Subject: Busbar base for our plug-in motor starters

Panel builders still wire each of our motor starters to the supply one by one. We want a three-phase busbar base with its own infeed: the first module of a row, with supply cables on the left, two starters plugged on the front and further modules joining on the right. We expect to sell 50,000 a year.

It is rated 500 V AC, 63 A, with 32 A per starter, 6 kV impulse, pollution degree 3, to IEC 60947-1, in cabinet air up to 40 °C. The starters limit a prospective fault of 150 kA at 400 V to 10 kA peak. It must be IP20 once wired, also while the right side stands open for expansion.

Copper cables of 4 to 25 mm² come from a duct above. The 8.2 mm gauge must enter, and pulls of 60 N (4 mm²), 80 N (6 mm²) and 135 N (25 mm²) must hold. Cabinets travel by road and nobody retightens anything. Fitters carry a 5.5 mm screwdriver.

It must fit:
- an IEC 60715 rail, 35 x 7.5 with 1 mm lips, without rattle, or four M4 screws on 75 x 45 mm;
- starters 45 mm apart, which clip on lips like that rail's;
- their connectors: three blades 2 thick and 5 high, pitch 7.5, centred 69.5 above the starter rail's centre, tips 1.8 ahead of its face;
- contactor feet: two hooked slots, 3.7 wide, in the bottom edge per starter;
- our expansion plug, from the front: copper 2 thick and 10 deep, pitch 13, with 3 mm side slots for its bridges.

Keep it within 125 wide, 145 high, 100 deep and 500 g. The starter rail's face may stand 40 mm ahead of the cabinet rail's. The starters weigh 2 kg together, and the front must take a 100 N sideways pull.

We have press, moulding, turning, plating and welding shops, and suppliers for springs, castings, sheet metal, sintered parts and fasteners.

---

**What the ratings ask of the gaps and the copper**

At 6 kV and pollution degree 3 I need 5.5 mm of clearance. At 500 V, with an ordinary polyamide, I need 8 mm of creepage. For the copper I allow about 3.5 A/mm², so 63 A needs 18 mm² and a 32 A socket needs 9 mm². A 10 kA peak in two bars 13 mm apart pushes them with 2 x 10⁻⁷ x 10⁸ / 0.013 = 1.5 N on each millimetre. The mechanical cases are the cable pull, the weight of the starters and the 100 N sideways pull.

**Where three thick cables go in**

A terminal with a cable entry above a tool entry takes about 35 mm of height. Three in a row above or below the starters would make the base about 163 mm high, against 145 allowed. Stacked in a column on the left, at 38 mm pitch, they add only 18.2 mm of width. All three tilt 20° upward, toward the duct.

**Bars above the rail, not in front of it**

Bars behind the starters would have to lie ahead of the rail latches, which reach 21 mm from the back there. With the taps rising in front of the bars, the starter rail would stand about 50 mm ahead of the cabinet rail, and 40 is the limit. So the bars lie above the rail recess, starting 4 mm from the back. The starter rail's face then stands 38 - 4.6 = 33.4 mm ahead.

The expansion plug fixes the bar ends at 2 x 10 mm. I keep that section throughout: 63 / 20 = 3.2 A/mm². Three notched cross walls leave free spans of 31.5 mm. The fault force bends a bar to 1.54 x 31.5² / 8 / 6.67 = 29 MPa, under half the roughly 70 MPa at which even soft copper yields.

**Flat copper, welded**

One blank with bar and taps together would leave most of its sheet as scrap, and each arm would need a twist. Instead the bars are cropped from strip, and the taps are flat blanks that fork over them. A link for each phase, bent twice, brings the current from the terminal. All are 2 mm copper ETP. Tap risers are 5 mm wide, 3.2 A/mm² at 32 A. Links keep about 18 mm² from shelf to lap.

**A terminal that nobody retightens**

A screw clamp loses force as the strands settle on the road. A cage spring follows them, and the screwdriver opens it. It is 301 stainless strip, 1.4 x 14 mm, waisted to 6 where the bending moment is small. Its loop sits round a 10 mm post. Its window pulls the conductor onto the copper shelf, which has three coined grooves. Fully open, the window's edge stands 8.4 mm above the shelf. The funnel's floor lies 0.2 mm above the shelf so that thin wires do not stub.

**Sockets that keep fingers out**

Bare blades in an open hood would be within reach. Each blade therefore ends 2.2 mm behind the floor of its bay, with a plastic guard in front. A 1.7 mm slot on each side of the guard lets in one leaf of the connector's fork. Blades at 7.5 mm pitch leave exactly 5.5 mm between them.

**Gripping the rail without rattle**

A square catch needs play to snap in, and then rattles. Four fixed hooks go over the upper lip, in a slot that tapers from 1.4 to 0.9 mm. Weight and latch springs draw a 1 mm lip tight there, about 0.5 mm short of the slot's end; a slot that ended at 1.1 mm would leave 0.1 mm of play. Below, two sliding latches carry 17° wedges, which press the lip against the floor before they reach their stops. Each coil spring gives 8 N: about 1 N/mm, compressed 8 mm. Pressing both latch arms down with screwdrivers frees the base. A rear tab ends 0.5 mm short of the panel and backs the foot when the starters' weight tips it; it is nipped off for screw fixing.

**Hanging the column on the shells**

The column's lid carries three T-keys, which the carrier and front shell trap between them. A pull of 100 N, 80 mm from the back, acts 72 mm ahead of the keys' rear ends: 7.2 N m. Rising evenly along 20.5 mm of key, that is 17 N/mm at the front of each key, or 8 MPa in its 2.2 mm stem.

**The open side**

A cover that slides out forward closes the expansion port. Two jaws with 0.4 mm barbs snap behind the middle bar. With the cover off, a guard wall leaves cells 8.7 mm wide, too narrow for a 12 mm finger, and the bars lie 10.9 mm behind the wall's front edge.

**Moulds and presses at 50,000 a year**

This volume carries six moulds and progressive press tools. The structural mouldings are PA6-GF30 V0. The cover is unfilled PA6 V0, because its jaws flex. Walls are mostly 1.8 mm and the foot is cored from behind, which keeps the mass down.

- The carrier and front shell draw front to back. Windows in front of the hooks and behind the ledges spare slides there; the carrier keeps one small side slide.
- The infeed housing draws sideways. All its front openings are parallel, so one slanted slide forms them.
- The lid needs a slide for its keys, the cover one for its barbs.
- The latch parts on its middle plane.
- Links are coined, blanked and bent at 1.6 mm inside radius. Cage springs are pierced, blanked, formed and stress relieved.

The catalogue parts are eight 2.9 mm thread-forming screws: three 13 mm long for the shells, five 9.5 mm long for the lid.

**Order of assembly**

1. Put latches and coil springs into the carrier.
2. Weld a link and two taps to each bar, tin the set, then hook on its cage spring.
3. Nest the three phases, slide the infeed housing over the links, fit the lid and drive five screws.
4. Lower this group into the carrier, keys into their slots.
5. Close with the front shell and three screws, then push in the end cover.

**Check against the brief**

Three changes called for below are not yet in the model: it still has the cage spring without the added force and without the wider opening, and latches without detents.

- Size: met, 109.3 x 128.3 x 86.4 mm with the rear tab, against 125 x 145 x 100 mm.
- Mass: met by estimate, 369 g against 500 g. Thick springs, wide links and finger guards cost weight.
- Starter rail: met, 33.4 mm ahead, against the 40 mm allowed.
- Starters, connectors, contactor feet, expansion plug and M4 pattern: met on nominal sizes, all as asked: starters 45 mm apart; blades 2 x 5 mm at 7.5 mm pitch, 69.5 mm up and 1.8 mm ahead; foot slots 3.7 mm; bars 2 x 10 mm at 13 mm pitch with 3 mm side slots; holes on 75 x 45 mm.
- Starters' weight: met. With their centre 80 mm ahead of the rail, 20 x 80 / 35 = 46 N is shared by four hooks; even one alone would see only 46 x 2.3 / 13.5 = 8 MPa at its 13 x 2.5 mm root. Each starter pulls on the upper ledges with 10 x 47 / 35 = 13 N, about 12 MPa at the root of their 1 mm lips if it spreads evenly; moist PA6-GF30 V0 breaks at about 80 MPa. Shocks on the road are to be tested.
- Rail grip: the wedges take up all play at the lower lip, and the hooks' tapered slot takes it up at the upper one. Behind a square-edged 1 mm lip the wedges, 1.15 mm from the floor at their tips, seat only (1.15 - 1) / tan 17° = 0.5 mm deep. Rattle and pull-off to be tested.
- Sideways pull: to be tested. The 8 MPa in the keys holds for a pull near their own height; one at the column's top loads the upper key more. The shells' side wall is the weaker place, estimated at 30 MPa.
- 63 A at 40 °C: the copper keeps to 3.5 A/mm², except for the link's short nose under the clamp, 63 / 14.8 = 4.3 A/mm². Temperature rise to be tested.
- 6 kV: 5.5 mm of clearance between taps, with no margin; the air path round the ribs between them must be worked out with the weld jig's tolerance before release. Creepage through the lid's seam is about 8 mm. Both to be tested on mouldings.
- 10 kA peak: bars met by the sum above, the whole base to be tested.
- IP20: met by sizes once wired, also with the cover off; to be confirmed with the jointed finger. An unwired 13.2 mm cable entry does not meet it.
- 8.2 mm gauge: funnel floor to window edge is 8.2 mm, so nothing is spare. Before the cage spring is tooled, its opening must grow by the summed tolerances of spring, link and funnel. Then to be tested.
- Cable pull: missed on 6 mm². Estimated friction alone holds 65 N on 4 mm² and 147 N on 25 mm², but 74 N on 6 mm², 6 N short. The first two pass by under a tenth, so they are not shown either. The bite of edge and grooves has to supply the rest; to be tested. As a live cable could pull out, the cage spring must press 1.2 times as hard on all three sizes before release, with its stress and opening force worked out again: 1.2 x 74 = 89 N leaves a tenth in hand for the guessed friction.
- No retightening: the springs follow the strands, but the force they keep after heat and vibration is not shown; to be worked out from the new spring's stress and tested.
- Cables from above: met, the entries tilt 20° upward.
- 5.5 mm screwdriver: missed for taking the base off the rail. It fits the 6.8 mm terminal openings and the 9 mm latch notches. The latches do not stay down, so taking the base off the rail needs two screwdrivers at once. Before the carrier, front shell and latch moulds are cut, each latch needs a detent, with the stroke to suit, that holds it down until it is pushed up again, so that one screwdriver frees both in turn. A latch left down does not grip the rail, so it must show from the front.

design.py (build123d, millimetres) builds the pieces and their assembly, and ends with product, the parts list, where each made piece names the folder of its shop programs. Its other words: bodies: what moves as one, the first standing still; joins: how the copies of a body hold; joints: a tree, each at 0 in the pose drawn; holds_by: the pair that keeps a setting, or hand, or load; flexible: thin and springy; stops: copies that meet at the end of a range; followers: pushed along until they touch; springs: their two ends; order: each copy with the way it comes from, and how far; show: about six seconds of the product at work; stands: false if it is held, hung or bolted down; mounted: what a wall, door or bench holds; comes_out: pulls right out; flexes: a piece that bends as the hinge; bends: pressed aside as the other moves; limbs: a latch, tab or flap that bends as part of its piece; carries: the load of its use; yearly: how many are made in a year; spec: the ratings, loads, sizes and flows of such a product; turn: leaves its place by turning; tools: tool points with their payload. Part 1 of 2:

FILE: design.py
"""Three-phase busbar base with left-hand infeed and two starter sockets, 500 V, 63 A."""
from math import acos, asin, atan, cos, degrees, hypot, radians, sin

from build123d import *

# x runs from the carrier's middle and z from its underside; a depth (_D) runs forward from its back.

DRAFT, WALL, RIB, BLEND, SMALL_R = 0.5, 1.8, 1.4, 0.4, 0.6
PLAY, METAL_PLAY = 0.2, 0.35  # between mouldings, and round stamped or welded metal
CUT = Mode.SUBTRACT

# Both shells
HALF, TOP, HEIGHT = 44.8, 113.3, 128.3
WIDTH, INSIDE, ACROSS = (-HALF, HALF), (WALL - HALF, HALF - WALL), (-HALF - 1, HALF + 1)
SPLIT_D, FACE_D, DECK_D = 17.5, 31, 32.5
APRON_Z, FOOT_Z, EAR_Z, DECK_Z = 6.6, 23.3, 66, 69.8
STATIONS = (-22.5, 22.5)
SLOPE_D, SLOPE_Z = 2.9, 93.3
ROOM_X, ROOM_Z = 32.2, (71.8, 111.5)  # bar room
PORT_X, PORT_Z, PORT_D = ROOM_X + RIB, (73.3, ROOM_Z[1]), 30.2
MOUTH_Z, BARRIER_D = (75, 109.8), 24.9  # side mouth of a port and walls between its bar ends
SHROUD_X, BRIDGE_SLOT = 42.3, 3  # finger guard beside the bar ends, slotted for the expansion plug
STAY_X, STAY_D = (39, 43.2), 19.7  # stay under the right port's top wall
FIX_X, FIX_Z, FIX_D, FIX_HOLE, FIX_RECESS = 37.5, (12.5, 57.5), (16.5, 20.5), 4.5, 9  # M4 screws on 75 x 45
GROOVE_Z, GROOVE_W, GROOVE_D, GROOVE_DEEP = (27, 68.3), 2.2, (5.2, 27), 1
NICK_Z, NICK_D = (4, 14), (14, 16)

# Foot for the IEC 60715 top-hat rail 35 x 7.5
RAIL, RAIL_LIP, RAIL_Z, RECESS, SEAT_D = 35, 1, HEIGHT - 79.5, (17.65, 18.1), 4.6  # recess below and above the rail's middle
RAIL_LOW, RAIL_HIGH, FLOOR_D = RAIL_Z - RECESS[0], RAIL_Z + RECESS[1], SEAT_D + WALL
RAIL_LEAD = (2, 2.8)  # lets the lower lip swing in
HOOK_X, HOOK_W, HOOK_Z, HOOK_D, HOOK_ROOT_D = (-32.5, -12.5, 12.5, 32.5), 13, 64.4, (1.2, 3.2), 3.7  # the lip jams before the slot's end
TAB_W, TAB_Z, TAB_OUT = 2, (2.8, 4.4), 2.4
LATCH_X = [x + 5 for x in STATIONS]
NOTCH_W, NOTCH_Z = 9, 8
SLOT = [(11.3, -1), (11.3, 5.9), (15.6, 5.9), (15.6, 2.9), (15, 2.9), (15, -1)]  # x from a station, z
SLOT_D = 19
FOOT_CELLS = ((-31, -23.3), (-11.7, -1), (1, 10.4), (12.4, 21.7))
SOLE_CELLS, CORNER_CELL = ((-31.8, -24), (-5.2, -1), (1, 5.2), (13.2, 21)), (39.9, 42.8)

# Rail latch and its spring
ARM_W, ARM_Z, ARM_BEVEL = 5, (4.5, 7.4), 0.4
LATCH_W, CHANNEL_W, STEM_D, STEM_Z, HAUNCH_D, LUG_D, LUG_H = 7, 7.6, (FLOOR_D + PLAY, 12.6), 2.5, 26, 21.3, 4
NOSE_Z, LATCH_TRAVEL = 27, 2.5
CATCH = [(4.05, RAIL_LOW), (3.45, 33.1), (3.1, 33.1), (0.2, 29.8), (0.2, NOSE_Z)]
COIL, COIL_WIRE, COIL_FITTED, COIL_FREE, COIL_D = 6, 0.7, 28, 36, 15.9
LUG_Z, COIL_ROOM_D = FOOT_Z + COIL_FITTED, COIL_D + COIL / 2 + PLAY

# Starter rail: the lips of an IEC 60715 rail, as six ledges
LEDGE_MID, LEDGE_H, LEDGE_D, LEDGE_BEVEL = DECK_Z - RAIL / 2, 7.6, 38, (3, 2)
LEDGE_HALF, LEDGE_X, LEDGE_ENDS, LEDGE_WALL, LEDGE_POCKET = 15.5, 29.7, (44.5, 41.1), 1.2, 4
BOSS, BOSS_MOUTH = 8, 3.4
EYE_X, EYE_Z, EYE, EYE_HOLE, EYE_D = (-40.2, -5, 5, 40.2), 45.9, 5.6, 3.6, 34

# Sunk fields on the front
LABEL_W, LABEL_Z, LABEL_DEEP = 49, (73.5, 105), 0.2
FIELD, FIELD_X, FIELD_Z = (6.3, 7.3), 28.3, 93.3

# Socket hoods, 32 A each, for the maker's own connector
HOOD_W, HOOD_Z, HOOD_BACK, ROOF_D, HOOD_D, HOOD_EDGE = 24.4, 113, 15.4, 43.5, 55.5, 0.8
FIN_Z, FIN_R, CHIN = 126.8, 1.5, (3.5, 2)
POLE = 7.5
POLES = (-POLE, 0, POLE)
BAY_W, BAY_Z, BAY_D = 6.5, 116.4, 42
GUARD_W, GUARD_Z, RAMP_W, RAMP_DEEP, RAMP_SLANT = 2.4, (117.9, 125.7), 7.8, 2.2, 4.3
GUSSET_X, GUSSET_Z = 9.7, 125.7
DUCT_W, DUCT_Z, PASSAGE_W, PAD_Z = 6.3, (115, 124.9), 2.6, (116, 121)
CONTACT_SLOT, GUARD_WEB_D = (GUARD_W / 2, 2.9), 49  # lets a leaf of the connector's fork in beside each guard

# Conductors, L1 first
COPPER, BEND_R, WELD_GAP, CORNER_R = 2, 1.6, 0.05, 1
PHASE = 13
BAR_Z = [104 - k * PHASE for k in range(3)]
BAR_HALF, BAR_D = 41, (4, 14)
FORK_H, FORK_D, RISER_D, MITRE, BLADE_Z, BLADE_D = 8.2, 7, (23.8, 28.8), 3, (119.3, 124.3), 39.8
TAIL_D, LAP_X, TAIL_ROOTS = (8, 17.3), (-37.5, -34.2), [(20, 31.5), (14, 24.2), (8, 17.3)]
LAP = [(-BAR_HALF, TAIL_D[0]), (-BAR_HALF, BAR_D[0]), (LAP_X[1], BAR_D[0]), (LAP_X[1], BAR_D[1]), (LAP_X[0], TAIL_D[1])]

# Infeed column; points are (depth, z)
COLUMN_X, SKIN, COLUMN_WALL, FRONT_WALL, RIM = (-63, -HALF), 1.5, 1.8, 3, 0.9
INNER_X = (COLUMN_X[0] + SKIN, COLUMN_X[1] - WALL)
COLUMN_ARC = [(83.4, 0), (84, 21), (72, TOP)]
COLUMN_BACK = [(SLOPE_D, TOP), (1.7, 105), (1.7, 75), (5.7, 75), (5.7, 23), (33, 23), (33, 0)]
BEADS, BEAD_R = [(83.4, 39.7), (79.4, 77.7)], 0.6
PARTITION, PARTITIONS = 1.1, [[(37, 78.4), (34.1, 79.2), (29.9, 82.5), (28.5, 86.9), (27.8, 92.4), (24.6, 95), (0, 95)],
                              [(45.5, 40.4), (42.6, 41.2), (38.4, 44.7), (18.3, 77.7), (18.3, 82), (0, 82)]]
TONGUE, TONGUE_X = 1, INNER_X[1] - 4  # tongues give the lid's seam 8 of creepage and carry the tool ramps' free edges
TONGUES = [[(35.5, 20), (35.5, 2.5), (77.5, 2.5)], [(52, 109), (52, 110.8), (64.8, 110.8)],
           [(46, 76.6), (70, 76.6)], [(54.5, 38.6), (78.5, 38.6)]]
PRY_NOTCH, PRY_DEEP = ((76.5, 80), (75, 79.7)), 0.7
PANEL_D, PANEL_BORDER, PANEL_RISE = (29.2, 30.8), (0.8, 2), 0.4
KEYS, KEY_D, KEY_X, KEY_STEM, KEY_HEAD = (28.6, 43.4, 66.6), (8, 28.5), (-42.9, -40.7), 2.2, 5.8  # tapered T-keys
KEY_SLOTS, KEY_PAD, KEY_SCREWS, TAIL_SLOT_D = (2.15, 2.5), 0.3, [(24, 36), (12.3, 60.2)], 24
KEY_RIBS = (32.4, 39.6, 48.6)  # back the shells' side wall between the key slots

# Cage terminals; points are (outward along the cable, up) from the clamping edge
TILT, CLAMPS = 20, [(63.8, 98.3), (72.3, 60.3), (73.3, 22.3)]
TERMINALS = [Pos(0, -d, z) * Rot(-TILT, 0, 0) for d, z in CLAMPS]
CABLE_X, ENTRY_UP, THROAT_UP = -54.2, 2.6, 4.4
ENTRY, ENTRY_R, THROAT, FUNNEL, OUTSIDE = 13.2, 2.5, 8.4, (2.4, 3, 8), 18
TOOL_W, TOOL_UP, TOOL_END = 6.8, (-18.3, -10.3), 0.5
# Leads a screwdriver on from its opening and under the spring's knee; level depths and heights
TOOL_RAMP = [(19, -11.9), (7, -16.3), (7, -17.2), (-4, -19.1), (-28, -18.4), (-28, -21.1), (7.5, -21.1), (19, -16.9)]
DIMPLE, DIMPLE_AT = 3, (7.4, -5)
FUNNEL_WALL = [(2.7, -2), (6, -7.6), (23, -7.6), (23, 10.7), (7, 10.7), (2.7, 10)]
POCKET_ROOF, SHELF_LEDGE, CABLE_STOP = ((-17, -7), (11.9, 13.7)), ((-11.5, -2.5), (0.4, 2.8)), ((-20.8, -19), (0.4, 9))
WEDGE, WEDGE_DEEP, WEDGE_WALL = [(-10.7, 2.6), (-10.7, 8.7), (-20.7, 8.7), (-21.1, 6)], 3.9, 1.2
LID_SCREW = (-17.1, 15.1)
LID_SCREWS = [at * Pos(0, -LID_SCREW[0], LID_SCREW[1]) for at in TERMINALS] + [Pos(0, -d, z) for d, z in KEY_SCREWS]
SHELF, CHEEK, CHEEK_UP, NOSE_W, NOSE_OUT = (-17, -1.6), (-18.2, -7), 11.6, 7.4, 2.4
SERRATIONS, SERRATION_X, SERRATION = (-0.8, -4.8, -8.8), -53.9, (4, 1, 0.2)  # coined grooves that key the conductor
LINK_EDGES = [([(44.1, 92.8), (36.2, 95.2), (31, 93.4), (28.2, 93.4), (25, 96), (20, 96)], [(35.8, 105)]),  # lower and upper edge
              ([(52.6, 54.8), (38, 59.1), (19.3, 78), (19.3, 83), (14, 83)], [(27, 90.4), (27.5, 86.7), (29, 81.9), (44.5, 67)]),
              ([(53.6, 16.8), (40.5, 20.7), (8, 74)], [(47, 28.5)])]
BEND_X, SHELF_X = INNER_X[0] + COPPER + BEND_R, INNER_X[1] - METAL_PLAY
SHELF_FLAP = [(BEND_X, SHELF[1]), (BEND_X, NOSE_OUT), (BEND_X + NOSE_W, NOSE_OUT), (BEND_X + NOSE_W, SHELF[1]),
              (SHELF_X, SHELF[1]), (SHELF_X, SHELF[0]), (BEND_X, SHELF[0])]
TAIL_FLAPS = [[(BEND_X, back), *LAP, (BEND_X, fore)] for back, fore in TAIL_ROOTS]

# Cage spring, about 60 N on 4 mm2 and 135 N on 25 mm2; it opens for the IEC 60947-1 gauge of 8.2. Radii to the middle of the strip
STRIP, STRIP_W, WAIST_W, WINDOW_W = 1.4, 14, 6, 8.6
WAIST = [(-34, STRIP_W), (-16, WAIST_W), (-11.5, WAIST_W), (-4.5, STRIP_W)]  # the width follows the bending moment
LOOP_R, KNEE_R, FLAT, PIVOT, OPENING = 6.3, 7.8, 1.8, (-29, -1), 16.5
GATE_R, GATE_LEAN, GATE_SPAN = 29.3, -8, (-3.8, 8)  # the gate stands square to this line from the pivot, and reaches so far to each side
WINDOW = [(up - PIVOT[1] - (GATE_R + STRIP / 2) * sin(radians(lean))) / cos(radians(lean))  # its edges meet the nose at both ends of the stroke
          for up, lean in ((-COPPER, GATE_LEAN + OPENING), (0, GATE_LEAN))]
HEEL_TIP = (SHELF[1], -COPPER - STRIP / 2)
RISE = acos((HEEL_TIP[1] + LOOP_R - PIVOT[1]) / hypot(2 * LOOP_R, FLAT)) - atan(FLAT / (2 * LOOP_R))
HEEL = HEEL_TIP[0] - PIVOT[0] - 2 * LOOP_R * sin(RISE) - FLAT * cos(RISE)
KNEE_SPAN = hypot(GATE_R - KNEE_R, GATE_SPAN[0])
BACK_SLANT = asin((LOOP_R - KNEE_R) / KNEE_SPAN)
BACK_WAY = GATE_LEAN + degrees(BACK_SLANT + asin(GATE_SPAN[0] / KNEE_SPAN))
CAGE_RUNS = [(HEEL, LOOP_R, -degrees(RISE)),  # a straight, then a bend's radius and angle
             (FLAT, LOOP_R, 180 + degrees(RISE) + BACK_WAY),
             (KNEE_SPAN * cos(BACK_SLANT), KNEE_R, 90 + GATE_LEAN - BACK_WAY)]
POST, POST_LEAD, POST_LEAD_X, LEAD_IN = 10, 9.7, (-48.5, -47), 15

# End cover
COVER_X, COVER_Z, COVER_D, COVER_WALL = (PORT_X + PLAY, 46.3), (PORT_Z[0] + PLAY, 112.9), 31.8, 1.4
COVER_BOW, GRIP_X, GRIP_D, GRIP_H, GRIP_RIB = (3, 0.7), 36.1, 26.5, (27.2, 23.6), 2
COVER_FIELD, COVER_PULL = ((38, 44.5), (94.8, 104.4)), 32
JAW_X, JAW_D, JAW_GAP, JAW_H = (35.2, 41), (2.2, 15), 2.3, 5.7
JAW_SLOT = [(JAW_D[1], JAW_GAP), (BAR_D[0], JAW_GAP), (3.6, 1.2), (1.2, 4)]  # depth and gap

# Thread-forming screws; the front ones as x, z, depth of the seat
SCREW, HEAD, HEAD_H, POINT, CROSS = 2.9, 5.5, 2.4, 2.3, (3.2, 0.8, 1.5)
LONG, SHORT, GRIP = 13, 9.5, 5
PILOT, CLEAR, SCREW_BOSS = 2.4, 3.2, 6.2
COUNTERBORE, CUP, LID_CUP = 6.6, 10, 8.8
SCREWS = [(STATIONS[0], 65, 26.5), (STATIONS[1], 65, 26.5), (-7, 110.3, SPLIT_D + GRIP)]
SHIELD_W, SHIELD_Z = 9.4, (105.6, 107)  # keeps 8 of air between the top screw and bar L1
LID_SEAT_X, LID_BOSS_X = -47.7, -49.5


def about(middle, width):
    return middle - width / 2, middle + width / 2


def inset(span, by):
    return span[0] + by, span[1] - by


def both(span):
    return (-span[1], -span[0]), span


def rect(depths, zs):
    return [(depths[0], zs[0]), (depths[1], zs[0]), (depths[1], zs[1]), (depths[0], zs[1])]


def front(depth):
    return Plane.XZ.offset(depth)


def side(x):
    return Plane((x, 0, 0), x_dir=(0, -1, 0), z_dir=(-1, 0, 0))


def drafted(sketch, amount, mode=Mode.ADD, angle=DRAFT, blend=0):
    """Extrudes a sketch so that it narrows on its way; blend rounds the edges of the far end."""
    for face in sketch.faces():
        way = face.normal_at() * amount
        solid = Solid.extrude(face, way)
        walls = [f for f in solid.faces() if abs(f.normal_at().dot(way.normalized())) < 0.5]
        if angle:
            solid = solid.draft(walls, Plane(face.center(), z_dir=way), angle)
        if blend:
            solid = solid.fillet(blend, solid.faces().sort_by(Axis((0, 0, 0), way))[-1].edges())
        add(solid, mode=mode)


def block(xs, zs, depths, mode=Mode.ADD, r=0, angle=DRAFT, blend=0):
    """A rectangle, drafted from the first depth to the second."""
    with BuildSketch(front(depths[0])) as s:
        with Locations((sum(xs) / 2, sum(zs) / 2)):
            Rectangle(xs[1] - xs[0], zs[1] - zs[0])
        if r:
            fillet(s.vertices(), r)
    drafted(s.sketch, depths[1] - depths[0], mode, angle, blend)


def peg(at, diameter, depths, mode=Mode.ADD, run=None, angle=DRAFT, blend=0):
    """A circle, drafted from the first depth to the second; run (length, heading) draws it out to a U."""
    with BuildSketch(front(depths[0])) as s:
        with Locations(at):
            Circle(diameter / 2)
            if run:
                Rectangle(run[0], diameter, rotation=run[1], align=(Align.MIN, Align.CENTER))
    drafted(s.sketch, depths[1] - depths[0], mode, angle, blend)


def profile(points, xs, mode=Mode.ADD, angle=DRAFT, grow=0):
    """A side profile, drafted from the first x to the second."""
    with BuildSketch(side(xs[0])) as s:
        Polygon(*points, align=None)
        if grow:
            offset(amount=grow)
    drafted(s.sketch, xs[0] - xs[1], mode, angle)


def pin(at, diameter, xs, mode=Mode.ADD, angle=DRAFT):
    """A circle in side view, drafted from the first x to the second."""
    with BuildSketch(side(xs[0])) as s:
        with Locations(at):
            Circle(diameter / 2)
    drafted(s.sketch, xs[0] - xs[1], mode, angle)


def strip(points, width):
    """A wall of even width along a line of points."""
    return Face(Wire.make_polygon(points, close=False).offset_2d(width / 2))


def key_slots(width, depth, mode):
    for z in KEYS:
        block((ACROSS[0], INSIDE[0] + 1), about(z, width), (SPLIT_D, depth), mode)


def key_ribs(root, mode):
    for z in KEY_RIBS:
        block((INSIDE[0] - 1, -FIX_X), about(z, RIB), (root, SPLIT_D), mode)


def make_carrier():
    with BuildPart() as carrier:
        block(WIDTH, (0, TOP), (SPLIT_D, 0))
        block(WIDTH, (0, FOOT_Z), (SPLIT_D, DECK_D), blend=BLEND)
        block(ACROSS, (-1, APRON_Z), (DECK_D, FACE_D), CUT)
        profile([(0, SLOPE_Z), (SLOPE_D, TOP), (0, TOP)], ACROSS, CUT, 0)

        # Rail channel and four tapered hooks, each moulded through a window in the floor
        profile([(0, RAIL_LOW - RAIL_LEAD[1]), (RAIL_LEAD[0], RAIL_LOW), (SEAT_D, RAIL_LOW), (SEAT_D, DECK_Z - PLAY), (0, DECK_Z)], ACROSS, CUT, 0)
        block(INSIDE, (FOOT_Z, DECK_Z), (SPLIT_D, FLOOR_D), CUT)
        with Locations([(x, 0, 0) for x in HOOK_X]):
            block(about(0, HOOK_W), (HOOK_Z, ROOM_Z[0]), (FLOOR_D, 0))
            block(about(0, HOOK_W), (HOOK_Z, RAIL_HIGH), (FLOOR_D, HOOK_D[1]), CUT)
            profile([(HOOK_D[1], HOOK_Z + PLAY), (HOOK_ROOT_D, RAIL_HIGH), (HOOK_D[1], RAIL_HIGH)], about(0, HOOK_W - RIB), angle=0)
            block(about(0, HOOK_W - 2 * RIB), (RAIL_HIGH + RIB, DECK_Z - PLAY), (FLOOR_D, HOOK_D[1]), CUT)
        profile([(0, DECK_Z), (HOOK_D[0], HOOK_Z), (0, HOOK_Z)], ACROSS, CUT, 0)

        # A trough for each bar, with three notched cross walls, a mouth on the left and a finger guard on the right
        for z in BAR_Z:
            low = ROOM_Z[0] if z == BAR_Z[2] else z - (PHASE - RIB) / 2
            high = ROOM_Z[1] if z == BAR_Z[0] else z + (PHASE - RIB) / 2
            for xs in both((RIB / 2, ROOM_X)) + both((PORT_X, SHROUD_X)):
                block(xs, (low, high), (SPLIT_D, BAR_D[0] if z > SLOPE_Z else WALL), CUT)
            block((ACROSS[0], -FIX_X), (max(low, MOUTH_Z[0]), min(high, MOUTH_Z[1])), (SPLIT_D, TAIL_D[0] - METAL_PLAY), CUT)
            block((-BAR_HALF, BAR_HALF), about(z, COPPER + 2 * PLAY), (SPLIT_D, BAR_D[0]), CUT)
        block((SHROUD_X, HALF), inset(MOUTH_Z, PLAY), (SPLIT_D, BARRIER_D))
        for z in BAR_Z:
            block((BAR_HALF, ACROSS[1]), about(z, BRIDGE_SLOT), (BARRIER_D, SPLIT_D), CUT)
        for z in BAR_Z[1:]:
            block((PORT_X + PLAY, HALF), about(z + PHASE / 2, RIB), (SPLIT_D, BARRIER_D))
        block(inset(STAY_X, -BLEND), (MOUTH_Z[1] - PLAY, TOP - 1), (BAR_D[0], SPLIT_D))
        block(STAY_X, (MOUTH_Z[1], ROOM_Z[1] - PLAY), (SPLIT_D, STAY_D))

        # Backs of the hoods, on gussets
        with Locations([(x, 0, 0) for x in STATIONS]):
            drafted(hood_section(), HOOD_BACK - SPLIT_D)
            for x in (-GUSSET_X, 0, GUSSET_X):
                block(about(x, RIB), (TOP - 1, GUSSET_Z), (HOOD_BACK, SLOPE_D))
            for x in POLES:  # pads take the connector's push off the blades
                block(about(x, RIB), PAD_Z, (SPLIT_D, RISER_D[0] - METAL_PLAY))
        profile([(SLOPE_D, TOP), (HOOD_BACK, GUSSET_Z), (SLOPE_D, GUSSET_Z)], ACROSS, CUT, 0)

        # Screw bosses and wall fixings
        for x, z, seat in SCREWS[:2]:
            peg((x, z), SCREW_BOSS, (FLOOR_D, seat - GRIP))
            peg((x, z), PILOT, (seat - GRIP, seat - LONG - 1), CUT)
            peg((x, z), CLEAR, (SEAT_D, seat - LONG - 1 - WALL), CUT)
        x, z, seat = SCREWS[2]
        block(about(x, SCREW_BOSS), (sum(SHIELD_Z) / 2, TOP - 1), (BAR_D[0], SPLIT_D))
        block(about(x, SHIELD_W), SHIELD_Z, (BAR_D[0], seat - WALL - PLAY))
        peg((x, z), PILOT, (SPLIT_D, FLOOR_D), CUT)
        for x, heading in ((-FIX_X, 180), (FIX_X, 0)):
            peg((x, FIX_Z[0]), FIX_RECESS, (DECK_D, FIX_D[0]), CUT, (FIX_RECESS, heading))
            peg((x, FIX_Z[1]), FIX_HOLE + 2 * RIB, (FLOOR_D, SPLIT_D))
            for z in FIX_Z:
                peg((x, z), FIX_HOLE, (SPLIT_D, 0), CUT, angle=-DRAFT)
        for xs in both((FIX_X - FIX_RECESS / 2 - PLAY, ACROSS[1])):
            block(xs, (0, FIX_Z[0]), (DECK_D, FACE_D), CUT)

        # Latch channels, and hooked slots for contactor bases
        with Locations([(x, 0, 0) for x in LATCH_X]):
            block(about(0, NOTCH_W), (-1, NOTCH_Z), (DECK_D, 0), CUT, r=SMALL_R)
            block(about(0, CHANNEL_W), (0, RAIL_LOW + PLAY / 2), (0, STEM_D[1] + PLAY), CUT)
            for xs in both((CHANNEL_W / 2, CHANNEL_W / 2 + RIB)):
                block(xs, (FOOT_Z - 1, LUG_Z + LUG_H), (FLOOR_D, SPLIT_D - PLAY))
        with BuildSketch(front(FACE_D)) as slots:
            with Locations([(x, 0) for x in STATIONS]):
                Polygon(*SLOT, align=None)
            mirror(about=Plane.YZ)
        drafted(slots.sketch, SLOT_D - FACE_D, CUT)

        # The foot is cored from behind
        for xs in FOOT_CELLS + tuple(about(x, CHANNEL_W) for x in LATCH_X):
            block(xs, (NOTCH_Z + RIB, FOOT_Z - WALL), (0, DECK_D - WALL), CUT, SMALL_R if xs in FOOT_CELLS else 0)
        for xs in SOLE_CELLS:
            block(xs, (WALL, NOTCH_Z), (0, FACE_D - WALL), CUT, SMALL_R)
        block(about(0, TAB_W), TAB_Z, (0, -TAB_OUT))
        with Locations([(x, 0, 0) for x in STATIONS]):
            for xs in both((SLOT[1][0], SLOT[2][0])):
                block(xs, (WALL, NOTCH_Z - RIB), (0, SLOT_D - WALL), CUT, SMALL_R)
        fixing_cells = both((FIX_X - FIX_RECESS / 2, INSIDE[1]))
        for xs, corner in zip(fixing_cells, both(CORNER_CELL)):
            block(xs, (NOTCH_Z, FOOT_Z - WALL), (0, FIX_D[0] - 3), CUT)
            block(xs, (FIX_Z[0] + FIX_RECESS / 2 + RIB, FOOT_Z - WALL), (0, DECK_D - WALL), CUT)
            block(corner, (WALL, NOTCH_Z - RIB), (0, FACE_D - 2 * WALL), CUT, SMALL_R)
        for xs in FOOT_CELLS + fixing_cells:
            block(xs, (FOOT_Z, NOSE_Z), (0, SEAT_D), CUT, SMALL_R)

        # Key grooves on the right, and on the left slots for the column's keys, with ramps that draw them tight
        for z in GROOVE_Z:
            block((HALF - GROOVE_DEEP, ACROSS[1]), about(z, GROOVE_W), (SPLIT_D, GROOVE_D[0]), CUT)
        for z in KEYS:
            block((INSIDE[0] - 1, INSIDE[0] + KEY_PAD), about(z, KEY_HEAD), (FLOOR_D, SPLIT_D), angle=4 * DRAFT)
        key_slots(KEY_SLOTS[0], KEY_D[0], CUT)
        key_ribs(FLOOR_D, Mode.ADD)
        profile(rect(NICK_D, NICK_Z), (HALF, HALF - GROOVE_DEEP), CUT)
    return carrier.part


def hood_section():
    with BuildSketch(front(SPLIT_D)) as s:
        with Locations((0, HOOD_Z)):
            Rectangle(HOOD_W, HEIGHT - HOOD_Z, align=(Align.CENTER, Align.MIN))
        chamfer(s.vertices().group_by(Axis.Y)[-1], HOOD_EDGE)
    return s.sketch


def hood_ramp(mode):
    """The groove in a hood's roof, which runs out toward the front."""
    with Locations(Pos(0, -SPLIT_D, HEIGHT - RAMP_DEEP) * Rot(-RAMP_SLANT, 0, 0)):
        block(about(0, RAMP_W), (0, HOOD_W), (0, ROOF_D - SPLIT_D), mode)


def hood():
    """Four fins and three guards, which lead the connector's forks to the blades under the roof."""
    with BuildPart() as p:
        drafted(hood_section(), HOOD_D - SPLIT_D)
        with BuildSketch(side(0)) as outline:
            Polygon((SPLIT_D, HOOD_Z), (HOOD_D - CHIN[0], HOOD_Z), (HOOD_D, HOOD_Z + CHIN[1]), (HOOD_D, FIN_Z - PLAY),
                    (ROOF_D, FIN_Z), (ROOF_D, HEIGHT), (SPLIT_D, HEIGHT), align=None)
            fillet(outline.vertices().group_by(Axis.X)[-1].sort_by(Axis.Y)[-1], FIN_R)
        extrude(amount=HOOD_W, both=True, mode=Mode.INTERSECT)
        hood_ramp(CUT)
        with Locations([(x, 0, 0) for x in POLES]):
            block(about(0, BAY_W), (BAY_Z, FIN_Z + PLAY), (HOOD_D, BAY_D), CUT)
            block(about(0, GUARD_W), GUARD_Z, (BAY_D, HOOD_D), angle=2 * DRAFT)
            block(about(0, RIB), (BAY_Z - 1, GUARD_Z[0] + 1), (BAY_D, GUARD_WEB_D))
    return p.part


def shell_openings(mode):
    """Everything that goes through the front shell: contact slots, ledge pockets, holes and notches."""
    with Locations([(x + pole, 0, 0) for x in STATIONS for pole in POLES]):
        for xs in both(CONTACT_SLOT):
            block(xs, inset(BLADE_Z, -PLAY), (BAY_D - WALL, BAY_D), mode)
    low = DECK_Z - RAIL
    for zs, end in zip(((low - PLAY, low + LEDGE_POCKET), (DECK_Z - LEDGE_POCKET, DECK_Z + PLAY)), LEDGE_ENDS):
        for xs in both((LEDGE_WALL / 2, LEDGE_HALF - LEDGE_WALL)) + both((LEDGE_X + LEDGE_WALL, min(end, HALF - 1.2) - LEDGE_WALL)):
            block(xs, zs, (FACE_D - WALL, LEDGE_D - RAIL_LIP), mode)
    for x in EYE_X:
        peg((x, EYE_Z), EYE_HOLE, (DECK_D - WALL, EYE_D), mode)
    for x, z, seat in SCREWS:
        peg((x, z), CLEAR, (seat - GRIP, seat), mode, angle=0)
    for x in (-FIX_X, FIX_X):
        peg((x, FIX_Z[1]), FIX_HOLE, (SPLIT_D, FIX_D[1]), mode, angle=0)
    for x in LATCH_X:
        block(about(x, CHANNEL_W), (FOOT_Z, NOSE_Z), (SPLIT_D, COIL_ROOM_D), mode)
    key_slots(KEY_SLOTS[1], KEY_D[1], mode)


def make_front_shell():
    bottom, back = FOOT_Z + PLAY, FACE_D - WALL
    with BuildPart() as shell:
        block(WIDTH, (bottom, TOP), (SPLIT_D, DECK_D), blend=BLEND)
        block(ACROSS, (DECK_Z, HEIGHT), (DECK_D, FACE_D), CUT, angle=0)
        for xs in both((LEDGE_ENDS[1], ACROSS[1])):
            block(xs, (EAR_Z, TOP), (DECK_D, FACE_D), CUT, angle=0)
        block((-ROOM_X, ROOM_X), ROOM_Z, (SPLIT_D, back), CUT)
        block(INSIDE, (bottom + WALL, ROOM_Z[0] - RIB), (SPLIT_D, back), CUT)
        block(INSIDE, (bottom + WALL, EAR_Z - WALL), (SPLIT_D, DECK_D - WALL), CUT)

        # Ports: the right one has lips that guide the end cover
        block((ACROSS[0], -PORT_X), PORT_Z, (FACE_D, SPLIT_D), CUT, r=SMALL_R)
        block((PORT_X, HALF - RIB), PORT_Z, (FACE_D, SPLIT_D), CUT)
        block((FIX_X, ACROSS[1]), MOUTH_Z, (FACE_D, SPLIT_D), CUT)
        block((PORT_X, ACROSS[1]), (PORT_Z[0], HEIGHT), (FACE_D, PORT_D), CUT)

        # Hoods, with a duct for each tap and ribs between the risers
        with Locations([(x, 0, 0) for x in STATIONS]):
            add(hood())
            for x in POLES:
                block(about(x, DUCT_W), DUCT_Z, (SPLIT_D, BAY_D - WALL), CUT)
                block(about(x, PASSAGE_W), (BAR_Z[0], BAY_Z), (SPLIT_D, back), CUT)
            for x in about(0, POLE):
                block(about(x, RIB), inset(ROOM_Z, -1), (back, SPLIT_D))

        # Tongues hold the bars down in the carrier's notches
        block(about(0, RIB), inset(ROOM_Z, -1), (back, SPLIT_D))
        for xs in (*both((ROOM_X, PORT_X)), about(0, RIB)):
            for z in BAR_Z:
                block(inset(xs, PLAY), about(z, COPPER), (SPLIT_D, BAR_D[1] + METAL_PLAY))

        # Starter rail, bosses and eyes
        for zs, end in zip(((DECK_Z - RAIL, DECK_Z - RAIL + LEDGE_H), (DECK_Z - LEDGE_H, DECK_Z)), LEDGE_ENDS):
            for xs in (*both((LEDGE_X, end)), (-LEDGE_HALF, LEDGE_HALF)):
                block(xs, zs, (DECK_D, LEDGE_D))
        (low, high), (deep, wide) = about(LEDGE_MID, RAIL - 2 * LEDGE_H), LEDGE_BEVEL
        profile([(LEDGE_D - deep, low), (LEDGE_D, low - wide), (LEDGE_D, high + wide), (LEDGE_D - deep, high)], ACROSS, CUT, 0)
        for x in STATIONS:
            peg((x, LEDGE_MID), BOSS, (DECK_D, LEDGE_D), blend=BLEND)
            peg((x, LEDGE_MID), PILOT, (LEDGE_D, DECK_D), CUT)
            peg((x, LEDGE_MID), BOSS_MOUTH, (LEDGE_D, LEDGE_D - BLEND), CUT)
        for x in EYE_X:
            peg((x, EYE_Z), EYE, (DECK_D, EYE_D), run=(EYE_HOLE + 1, -90), blend=BLEND)
            peg((x, EYE_Z), EYE_HOLE + 2 * BLEND, (EYE_D, EYE_D - 1), CUT, angle=45)

        # Recesses for the wall fixings and the screws
        for x, heading in ((-FIX_X, 180), (FIX_X, 0)):
            peg((x, FIX_Z[1]), FIX_RECESS + 2 * RIB, (DECK_D - WALL, SPLIT_D), run=(HALF - FIX_X - 1, heading))
            peg((x, FIX_Z[1]), FIX_RECESS, (DECK_D, FIX_D[1]), CUT, (FIX_RECESS, heading))
        for x, z, seat in SCREWS[:2]:
            peg((x, z), CUP, (DECK_D - WALL, seat - WALL), run=(SCREW_BOSS, 90))
            peg((x, z), SCREW_BOSS, (seat - WALL, seat - GRIP))
            peg((x, z), COUNTERBORE, (DECK_D, seat), CUT)
        x, z, seat = SCREWS[2]
        block(about(x, CUP), (z - CUP / 2, TOP - 1), (back, seat - WALL))
        block(about(x, SCREW_BOSS), (z - SCREW_BOSS / 2, TOP - 1), (seat - WALL, SPLIT_D))
        with BuildSketch(front(FACE_D)) as notch:
            with Locations((x, z + 1)):
                Rectangle(COUNTERBORE, COUNTERBORE + 2)
            fillet(notch.vertices().group_by(Axis.Y)[0].sort_by(Axis.X)[-1], HEAD / 2)
        drafted(notch.sketch, seat - FACE_D, CUT)
        key_ribs(DECK_D - WALL, Mode.ADD)
        shell_openings(CUT)

        # A stepped rib keeps each latch and its spring in, and ends the stroke
        for x in LATCH_X:
            block(about(x, RIB), (bottom + 1, LUG_Z + LUG_H), (DECK_D - WALL, LUG_D + PLAY))
            block(about(x, RIB), (bottom + 1, LUG_Z - LATCH_TRAVEL + PLAY / 2), (DECK_D - WALL, COIL_ROOM_D))

        # Key groove, and sunk fields for the rating label and the phase marks
        block((HALF - GROOVE_DEEP, ACROSS[1]), about(GROOVE_Z[1], GROOVE_W), (SPLIT_D, GROOVE_D[1]), CUT)
        block(about(0, LABEL_W), LABEL_Z, (FACE_D, FACE_D - LABEL_DEEP), CUT, r=1)
        with BuildSketch(front(FACE_D)) as fields:
            with Locations((0, FIELD_Z)), GridLocations(2 * FIELD_X, PHASE, 2, 3):
                RectangleRounded(*FIELD, 0.5)
        extrude(fields.sketch, -LABEL_DEEP, mode=CUT)
    return shell.part


def column_outline(within=0):
    with BuildSketch() as s:
        with BuildLine():
            ThreePointArc(*COLUMN_ARC)
            Polyline(COLUMN_ARC[2], *COLUMN_BACK, COLUMN_ARC[0])
        make_face()
        if within:
            offset(amount=-within, kind=Kind.INTERSECTION)
        fillet(s.vertices().filter_by(lambda v: abs(v.Y - COLUMN_BACK[1][1]) > 1), 0.5)
    return s.sketch


def column_openings(mode):
    """Cable funnels, each with a blind notch in its rim, and tool openings, all along the cables."""
    with Locations(TERMINALS):
        block(about(CABLE_X, ENTRY), about(ENTRY_UP, ENTRY), (FUNNEL[2], OUTSIDE), mode, ENTRY_R, -DRAFT)
        sections = []
        for out, up, size, r in ((FUNNEL[2], ENTRY_UP, ENTRY, ENTRY_R), (FUNNEL[1], THROAT_UP, THROAT, CORNER_R)):
            with BuildSketch(front(out)) as section:
                with Locations((CABLE_X, up)):
                    RectangleRounded(size, size, r)
            sections.append(section.sketch.wire())
        add(Solid.make_loft(sections, ruled=True), mode=mode)
        drafted(section.sketch, FUNNEL[0] - FUNNEL[1], mode)
        peg((CABLE_X, DIMPLE_AT[1]), DIMPLE, (OUTSIDE, DIMPLE_AT[0]), mode, (DIMPLE, 90))
        block(about(CABLE_X, TOOL_W), TOOL_UP, (OUTSIDE, TOOL_END), mode)


def make_infeed_housing():
    with BuildPart() as housing:
        with BuildSketch(side(COLUMN_X[1])) as body:
            add(column_outline())
            with Locations(BEADS):
                Circle(BEAD_R)
        drafted(body.sketch, COLUMN_X[1] - COLUMN_X[0])
        drafted(side(COLUMN_X[1]) * column_outline(RIM), WALL, CUT)

        # A chamber for each phase
        with BuildSketch(side(INNER_X[1])) as chambers:
            add(column_outline(COLUMN_WALL))
            with BuildLine():
                ThreePointArc(*COLUMN_ARC)
            trace(line_width=2 * FRONT_WALL, mode=CUT)
            for points in PARTITIONS:
                add(strip(points, PARTITION), mode=CUT)
            with Locations(CLAMPS):
                Polygon(*TOOL_RAMP, align=None, mode=CUT)
            with Locations([Location(at, TILT) for at in CLAMPS]):
                Polygon(*FUNNEL_WALL, align=None, mode=CUT)
        drafted(chambers.sketch, INNER_X[1] - INNER_X[0], CUT)
        column_openings(CUT)
        (back, _), _, (end, _) = TONGUES[0]
        profile(rect((back, end + TONGUE), (COLUMN_WALL, 4 * COLUMN_WALL)), (INNER_X[1], TONGUE_X - PLAY), CUT)

        # A post in each spring's loop, the roof over its link, and ribbed screw bosses
        with Locations(TERMINALS):
            pin(PIVOT, POST, (INNER_X[0], POST_LEAD_X[0]))
            pin(PIVOT, POST_LEAD, POST_LEAD_X, angle=LEAD_IN)
            pin(PIVOT, POST - 2 * RIB, (POST_LEAD_X[1], INNER_X[0]), CUT)
            profile(rect(*POCKET_ROOF), (INNER_X[0], LID_BOSS_X))
        (back, bottom), ribs = COLUMN_BACK[4], (INNER_X[0], LID_BOSS_X - 1)
        for depth, z in KEY_SCREWS:
            profile(rect((back + 1, depth), about(z, RIB)), ribs)
        profile(rect(about(KEY_SCREWS[0][0], RIB), (bottom + 1, KEY_SCREWS[0][1])), ribs)
        with Locations(LID_SCREWS):
            pin((0, 0), SCREW_BOSS, (INNER_X[0], LID_BOSS_X))
            pin((0, 0), PILOT, (LID_BOSS_X, INNER_X[0] + 1), CUT)
    return housing.part


def key_grooves(mode):
    """The groove on each side of a key's stem, which takes the shells' side wall."""
    with Locations([(0, 0, z) for z in KEYS]):
        for zs in both((KEY_STEM / 2, KEY_HEAD / 2 + 1)):
            block((COLUMN_X[1], KEY_X[0]), zs, (KEY_D[1], 0), mode, angle=-DRAFT)


def make_infeed_lid():
    outer, inner = COLUMN_X[1], INNER_X[1]
    with BuildPart() as lid:
        extrude(side(outer) * column_outline(RIM + PLAY), WALL)
        for z in BAR_Z:
            block(inset((inner, outer), -1), about(z + COPPER / 2, 2 * (COPPER + METAL_PLAY)), (0, TAIL_SLOT_D), CUT, angle=0)
        for points in TONGUES:
            with BuildSketch(side(inner)) as tongue:
                add(strip(points, TONGUE))
            drafted(tongue.sketch, inner - TONGUE_X)
        profile(rect(*PRY_NOTCH), (outer, outer - PRY_DEEP), CUT)

        # Cored cheek and end wall of each cable pocket, a ledge that backs the shelf against the tool, and the screws' seats
        cheek = outer - WEDGE_DEEP - WEDGE_WALL
        with Locations(TERMINALS):
            profile(WEDGE, (inner, cheek), grow=WEDGE_WALL)
            profile(rect(*SHELF_LEDGE), (inner, cheek))
            profile(rect(*CABLE_STOP), (inner, BEND_X + 2 * PLAY))
            profile(WEDGE, (outer, outer - WEDGE_DEEP), CUT)
        with Locations(LID_SCREWS):
            pin((0, 0), LID_CUP, (inner, LID_BOSS_X))
            pin((0, 0), COUNTERBORE, (outer, LID_SEAT_X), CUT)
            pin((0, 0), CLEAR, (outer, LID_BOSS_X), CUT, 0)

        # Blanking panel over the welded laps
        zs, end = inset(PORT_Z, PLAY), -PORT_X - PLAY
        profile(rect(PANEL_D, zs), (outer, end))
        profile(rect(about(PANEL_D[1], 2 * PANEL_RISE), inset(zs, PANEL_BORDER[1])), (outer, end - PANEL_BORDER[0]))

        for z in KEYS:
            profile(rect(KEY_D, about(z, KEY_HEAD)), (outer, KEY_X[1]))
        key_grooves(CUT)
    return lid.part


def finger_recess(depths, end, wall=0, mode=Mode.ADD):
    """A trough that narrows from the first depth to the second and runs to the right as far as x = end."""
    sections = []
    for depth, height, x in zip(depths, GRIP_H, (GRIP_X, GRIP_X + PLAY)):
        with BuildSketch(front(depth)) as section:
            Polygon(*rect((x - wall, end), about(sum(COVER_Z) / 2, height + 2 * wall)), align=None)
        sections.append(section.sketch.face())
    loft(sections, ruled=True, mode=mode)


def jaw_openings(xs, mode, angle=DRAFT):
    """The slot between the jaws, and the window that cores their stem."""
    low, high = ([(depth, BAR_Z[1] + way * gap / 2) for depth, gap in JAW_SLOT] for way in (-1, 1))
    profile(high + low[::-1], xs, mode, angle)
    profile(rect((JAW_D[1] + WALL, GRIP_D - WALL), about(BAR_Z[1], JAW_GAP)), xs, mode, angle)


def make_end_cover():
    middle, skirt = sum(COVER_Z) / 2, COVER_X[1] - COVER_WALL
    with BuildPart() as cover:
        block((skirt, COVER_X[1]), COVER_Z, (PORT_D, 0))
        with BuildSketch(side(COVER_X[1])):
            with BuildLine():
                bow = ThreePointArc((COVER_BOW[0], COVER_Z[0]), (COVER_BOW[1], middle), (COVER_BOW[0], COVER_Z[1]))
                Polyline(bow @ 1, (0, COVER_Z[1]), (0, COVER_Z[0]), bow @ 0)
            make_face()
        extrude(amount=WALL, mode=CUT)
        block(COVER_X, COVER_Z, (PORT_D, COVER_D))
        fillet(cover.faces().sort_by(Axis.Y)[0].edges(), 0.4)

        # Finger recess with a grip rib and a sunk field
        tub = GRIP_D - COVER_WALL
        finger_recess((PORT_D, tub), skirt + 2 * PLAY, COVER_WALL - PLAY)
        finger_recess((COVER_D, GRIP_D), COVER_X[1] + 1, mode=CUT)
        block((GRIP_X - 1, COVER_X[1] - PLAY), about(middle, GRIP_RIB), (GRIP_D, COVER_D), r=SMALL_R)
        block(*COVER_FIELD, (GRIP_D, GRIP_D - LABEL_DEEP), CUT)

        # Guides behind the port's lips, and two barbed jaws that snap behind the middle bar
        for zs, end in (((PORT_Z[0] + PLAY, MOUTH_Z[0]), SPLIT_D), ((MOUTH_Z[1], PORT_Z[1] - PLAY), STAY_D + PLAY)):
            block((COVER_X[0] + PLAY, HALF - RIB - PLAY), zs, (PORT_D, end))
        block(JAW_X, about(BAR_Z[1], JAW_H), (tub, JAW_D[0]))
        jaw_openings(JAW_X, CUT)
    return cover.part


def make_latch():
    with BuildPart() as latch:
        profile([(STEM_D[0], STEM_Z), (STEM_D[1], STEM_Z), (HAUNCH_D, ARM_Z[0]), (HAUNCH_D, ARM_Z[1]), (STEM_D[1], ARM_Z[1]),
                 (STEM_D[1], LUG_Z), (LUG_D, LUG_Z), (LUG_D, LUG_Z + LUG_H), (STEM_D[0], LUG_Z + LUG_H), (STEM_D[0], RAIL_LOW),
                 *CATCH, (STEM_D[0], NOSE_Z)], (0, LATCH_W / 2))
        profile(rect(inset(STEM_D, WALL), (ARM_Z[0], LUG_Z + WALL)), (LATCH_W / 2, WALL / 2), CUT)
        # Tip of the release arm, bevelled for a screwdriver
        profile([(HAUNCH_D - 1, ARM_Z[0]), (FACE_D, ARM_Z[0]), (FACE_D, ARM_Z[1] - ARM_BEVEL), (FACE_D - WALL, ARM_Z[1]),
                 (HAUNCH_D - 1, ARM_Z[1])], (0, ARM_W / 2))
        mirror(about=Plane.YZ)
    return latch.part


def make_latch_spring():
    with BuildPart() as spring:
        with BuildSketch():
            Circle(COIL / 2)
            Circle(COIL / 2 - COIL_WIRE, mode=CUT)
        extrude(amount=COIL_FITTED)
    return spring.part


def make_busbar():
    with BuildPart() as bar:
        block((-BAR_HALF, BAR_HALF), about(0, COPPER), BAR_D, angle=0)
    return bar.part


def tap_outline(phase):
    """Depth, height over the bar and corner radius: fork, riser and blade."""
    low, high = (z - BAR_Z[phase] for z in BLADE_Z)
    fork, slot = FORK_H / 2, COPPER / 2 + WELD_GAP
    corners = [(FORK_D, -slot), (FORK_D, -fork), (RISER_D[1], -fork), (RISER_D[1], low), (BLADE_D, low), (BLADE_D, high),
               (RISER_D[0] + MITRE, high), (RISER_D[0], high - MITRE), (RISER_D[0], fork), (FORK_D, fork), (FORK_D, slot)]
    return [(*at, CORNER_R) for at in corners] + [(BAR_D[1], slot, 0), (BAR_D[1], -slot, 0)]


def copper_plate(outline, x):
    """A flat of copper strip that reaches left from x."""
    with BuildSketch(side(x)) as s:
        Polygon(*[at[:2] for at in outline], align=None)
        fillet([s.vertices().sort_by_distance((d, z, 0))[0] for d, z, r in outline if r], CORNER_R)
    extrude(s.sketch, COPPER)


def make_tap(phase):
    with BuildPart() as tap:
        copper_plate(tap_outline(phase), COPPER / 2)
    return tap.part


def on_terminal(phase, out, up):
    """Depth and z of a terminal's point."""
    at = (TERMINALS[phase] * Pos(0, -out, up)).position
    return -at.Y, at.Z


def link_outline(phase):
    """Depth, z and corner radius of a link's web; the shelf hangs on its first edge and the tail on its top edge."""
    lower, upper = ([(*at, CORNER_R) for at in edge] for edge in LINK_EDGES[phase])
    top = BAR_Z[phase] + COPPER / 2 - BEND_R
    return ([(*on_terminal(phase, out, BEND_R), 0) for out in SHELF[::-1]] + lower + [(d, top, 0) for d in TAIL_ROOTS[phase]]
            + upper + [(*on_terminal(phase, out, CHEEK_UP), CORNER_R) for out in CHEEK])


def flange(z, way, flap):
    """Leaves a link's web at z, upward (1) or downward (-1), and turns to the right into a flap of (x, depth)."""
    with BuildSketch(front(flap[0][1])) as bend:
        with Locations((BEND_X, z)):
            Circle(BEND_R + COPPER)
            Circle(BEND_R, mode=CUT)
            Rectangle(PHASE, PHASE, align=(Align.MAX, Align.MIN if way > 0 else Align.MAX), mode=Mode.INTERSECT)
    drafted(bend.sketch, flap[-1][1] - flap[0][1], angle=0)
    with BuildSketch(Plane.XY.offset(z + way * BEND_R)) as flat:
        Polygon(*[(x, -depth) for x, depth in flap], align=None)
    drafted(flat.sketch, way * COPPER, angle=0)


def make_link(phase):
    length, width, deep = SERRATION
    with BuildPart() as link:
        copper_plate(link_outline(phase), INNER_X[0] + COPPER)
        flange(BAR_Z[phase] + COPPER / 2 - BEND_R, 1, TAIL_FLAPS[phase])
        with Locations(TERMINALS[phase]):
            flange(BEND_R, -1, SHELF_FLAP)
            for out in SERRATIONS:
                block(about(SERRATION_X, length), (-deep, 0), about(out, width), CUT, angle=0)
    return link.part


def cage_line():
    """The middle of the strip: heel, rise behind the shelf, loop, back, knee and gate."""
    with BuildLine() as line:
        at, way = Vector(HEEL_TIP), Vector(-1, 0)
        for straight, radius, turn in CAGE_RUNS:
            run = Line(at, at + way * straight)
            bend = JernArc(run @ 1, way, radius, turn)
            at, way = bend @ 1, bend % 1
        Line(at, at + way * (GATE_SPAN[1] - GATE_SPAN[0]))
    return line.wire()


def make_cage_spring():
    with BuildPart() as spring:
        with BuildSketch(side(0)):
            trace(cage_line(), STRIP)
        extrude(amount=STRIP_W / 2, both=True)
        with BuildSketch():
            Polygon(*[(width / 2, -out) for out, width in WAIST], align=None)
            mirror(about=Plane.YZ)
        extrude(amount=GATE_R, both=True, mode=CUT)
        with Locations(Pos(0, -PIVOT[0], PIVOT[1]) * Rot(-GATE_LEAN, 0, 0)):
            block(about(0, WINDOW_W), WINDOW, about(GATE_R, 2 * STRIP), CUT, angle=0)
    return spring.part


def make_screw(length):
    with BuildPart() as screw:
        with BuildSketch(Plane.XZ) as s:
            Polygon((0, -length), (0.3, -length), (SCREW / 2, POINT - length), (SCREW / 2, 0), (HEAD / 2, 0), (HEAD / 2, HEAD_H), (0, HEAD_H), align=None)
            fillet(s.vertices().group_by(Axis.Y)[-1].sort_by(Axis.X)[-1], 1)
        revolve(axis=Axis.Z)
        with BuildSketch(Plane.XY.offset(HEAD_H)):
            Rectangle(CROSS[0], CROSS[1])
            Rectangle(CROSS[1], CROSS[0])
        extrude(amount=-CROSS[2], mode=CUT)
    return screw.part


def spring_point(n, out, up):
    depth, z = on_terminal(n - 1, out, up)
    return [CABLE_X, -depth, z]

if __name__ == "__main__":
    busbar, cage, latch, coil = make_busbar(), make_cage_spring(), make_latch(), make_latch_spring()
    taps, long_screw, short_screw = [make_tap(k) for k in range(3)], make_screw(LONG), make_screw(SHORT)
    assembly = Compound(children=[
        Location() * make_carrier(),  # Carrier-1
        Location() * make_front_shell(),  # Front shell-1
        Location() * make_infeed_housing(),  # Infeed housing-1
        Location() * make_infeed_lid(),  # Infeed lid-1
        Location() * make_end_cover(),  # End cover-1
        *[Pos(x, 0, 0) * latch for x in LATCH_X],  # Rail latch
        *[Pos(x, -COIL_D, FOOT_Z) * coil for x in LATCH_X],  # Latch spring
        *[Pos(0, 0, z) * busbar for z in BAR_Z],  # Busbar
        Location() * make_link(0),  # Link L1-1
        Location() * make_link(1),  # Link L2-1
        Location() * make_link(2),  # Link L3-1
        *[Pos(x + POLES[0], 0, BAR_Z[0]) * taps[0] for x in STATIONS],  # Tap L1
        *[Pos(x + POLES[1], 0, BAR_Z[1]) * taps[1] for x in STATIONS],  # Tap L2
        *[Pos(x + POLES[2], 0, BAR_Z[2]) * taps[2] for x in STATIONS],  # Tap L3
        *[at * Pos(CABLE_X, 0, 0) * cage for at in TERMINALS],  # Cage spring
        *[Pos(x, -seat, z) * Rot(90, 0, 0) * long_screw for x, z, seat in SCREWS],  # Shell screw
        *[at * Pos(LID_SEAT_X, 0, 0) * Rot(0, 90, 0) * short_screw for at in LID_SCREWS],  # Lid screw
    ])

GREY, PHASES, PAIR = "#6b707b plastic", (1, 2, 3), (1, 2)
FORWARD, RIGHT, CABLE_WAY = [0, -1, 0], [1, 0, 0], [0, -cos(radians(TILT)), sin(radians(TILT))]
product = {
    "name": "Three-phase busbar base with left-hand infeed",
    "yearly": 50000,
    "pieces": {
        "Carrier": {"folder": "carrier", "material": "PA6-GF30 V0", "finish": GREY},
        "Front shell": {"folder": "front_shell", "material": "PA6-GF30 V0", "finish": GREY},
        "Infeed housing": {"folder": "infeed_housing", "material": "PA6-GF30 V0", "finish": GREY},
        "Infeed lid": {"folder": "infeed_lid", "material": "PA6-GF30 V0", "finish": GREY},
        "End cover": {"folder": "end_cover", "material": "PA6 V0", "finish": GREY, "flexible": True},  # only its two jaws flex
        "Rail latch": {"folder": "rail_latch", "material": "PA6-GF30 V0", "finish": GREY},
        "Latch spring": {"folder": "latch_spring", "material": "stainless steel 304", "finish": "stainless steel"},
        "Busbar": {"folder": "busbar", "material": "copper ETP", "finish": "tin"},
        **{f"Link L{n}": {"folder": f"link_l{n}", "material": "copper ETP", "finish": "tin"} for n in PHASES},
        **{f"Tap L{n}": {"folder": f"tap_l{n}", "material": "copper ETP", "finish": "tin"} for n in PHASES},
        "Cage spring": {"folder": "cage_spring", "material": "stainless spring steel 301", "finish": "stainless steel"},
        "Shell screw": {"bought": f"TAPPING {SCREW}x{LONG}", "finish": "zinc steel"},
        "Lid screw": {"bought": f"TAPPING {SCREW}x{SHORT}", "finish": "zinc steel"},
    },
    "bodies": {"base": [], "cover": ["End cover-1"], **{f"latch {n}": [f"Rail latch-{n}"] for n in PAIR},
               **{f"cage {n}": [f"Cage spring-{n}"] for n in PHASES}},
    # Each phase is laser-welded in a jig and then tinned as one
    "joins": [[copy, f"Busbar-{n}", "weld"] for n in PHASES for copy in (f"Link L{n}-1", f"Tap L{n}-1", f"Tap L{n}-2")],
    "joints": [
        {"name": "end cover", "type": "slide", "on": "base", "moves": "cover", "at": [FIX_X, -PORT_D, BAR_Z[1]], "axis": FORWARD,
         "range": [0, COVER_PULL], "comes_out": True, "holds_by": ["End cover-1", "Busbar-2"]},
        *[{"name": f"latch {n}", "type": "slide", "on": "base", "moves": f"latch {n}", "at": [x, -STEM_D[1], RAIL_LOW], "axis": [0, 0, -1],
           "range": [0, LATCH_TRAVEL]} for n, x in zip(PAIR, LATCH_X)],
        *[{"name": f"clamp L{n}", "type": "hinge", "on": "base", "moves": f"cage {n}", "at": spring_point(n, *PIVOT), "axis": [-1, 0, 0],
           "range": [0, OPENING], "flexes": f"Cage spring-{n}"} for n in PHASES],
    ],
    "stops": [{"joint": f"latch {n}", "at": at, "between": [f"Rail latch-{n}", stop]}
              for n in PAIR for at, stop in ((0, "Carrier-1"), (LATCH_TRAVEL, "Front shell-1"))]
             + [{"joint": f"clamp L{n}", "at": at, "between": [f"Cage spring-{n}", f"Link L{n}-1"]} for n in PHASES for at in (0, OPENING)],
    "springs": [{"copy": f"Latch spring-{n}", "from": ["base", [x, -COIL_D, FOOT_Z]], "to": [f"latch {n}", [x, -COIL_D, LUG_Z]]}
                for n, x in zip(PAIR, LATCH_X)],
    "limbs": [{"name": f"heel L{n}", "of": f"Cage spring-{n}", "at": spring_point(n, *PIVOT), "axis": RIGHT, "range": [0, OPENING],
               "box": [[-STRIP_W, -HEEL_TIP[0] - PLAY, PIVOT[1] - LOOP_R], [STRIP_W, -PIVOT[0] + LOOP_R + STRIP, LOOP_R]]} for n in PHASES],
    "followers": [{"joint": f"heel L{n}", "between": [f"heel L{n}", f"Link L{n}-1"], "toward": -1} for n in PHASES],
    "bends": [["End cover-1", "Busbar-2"]],
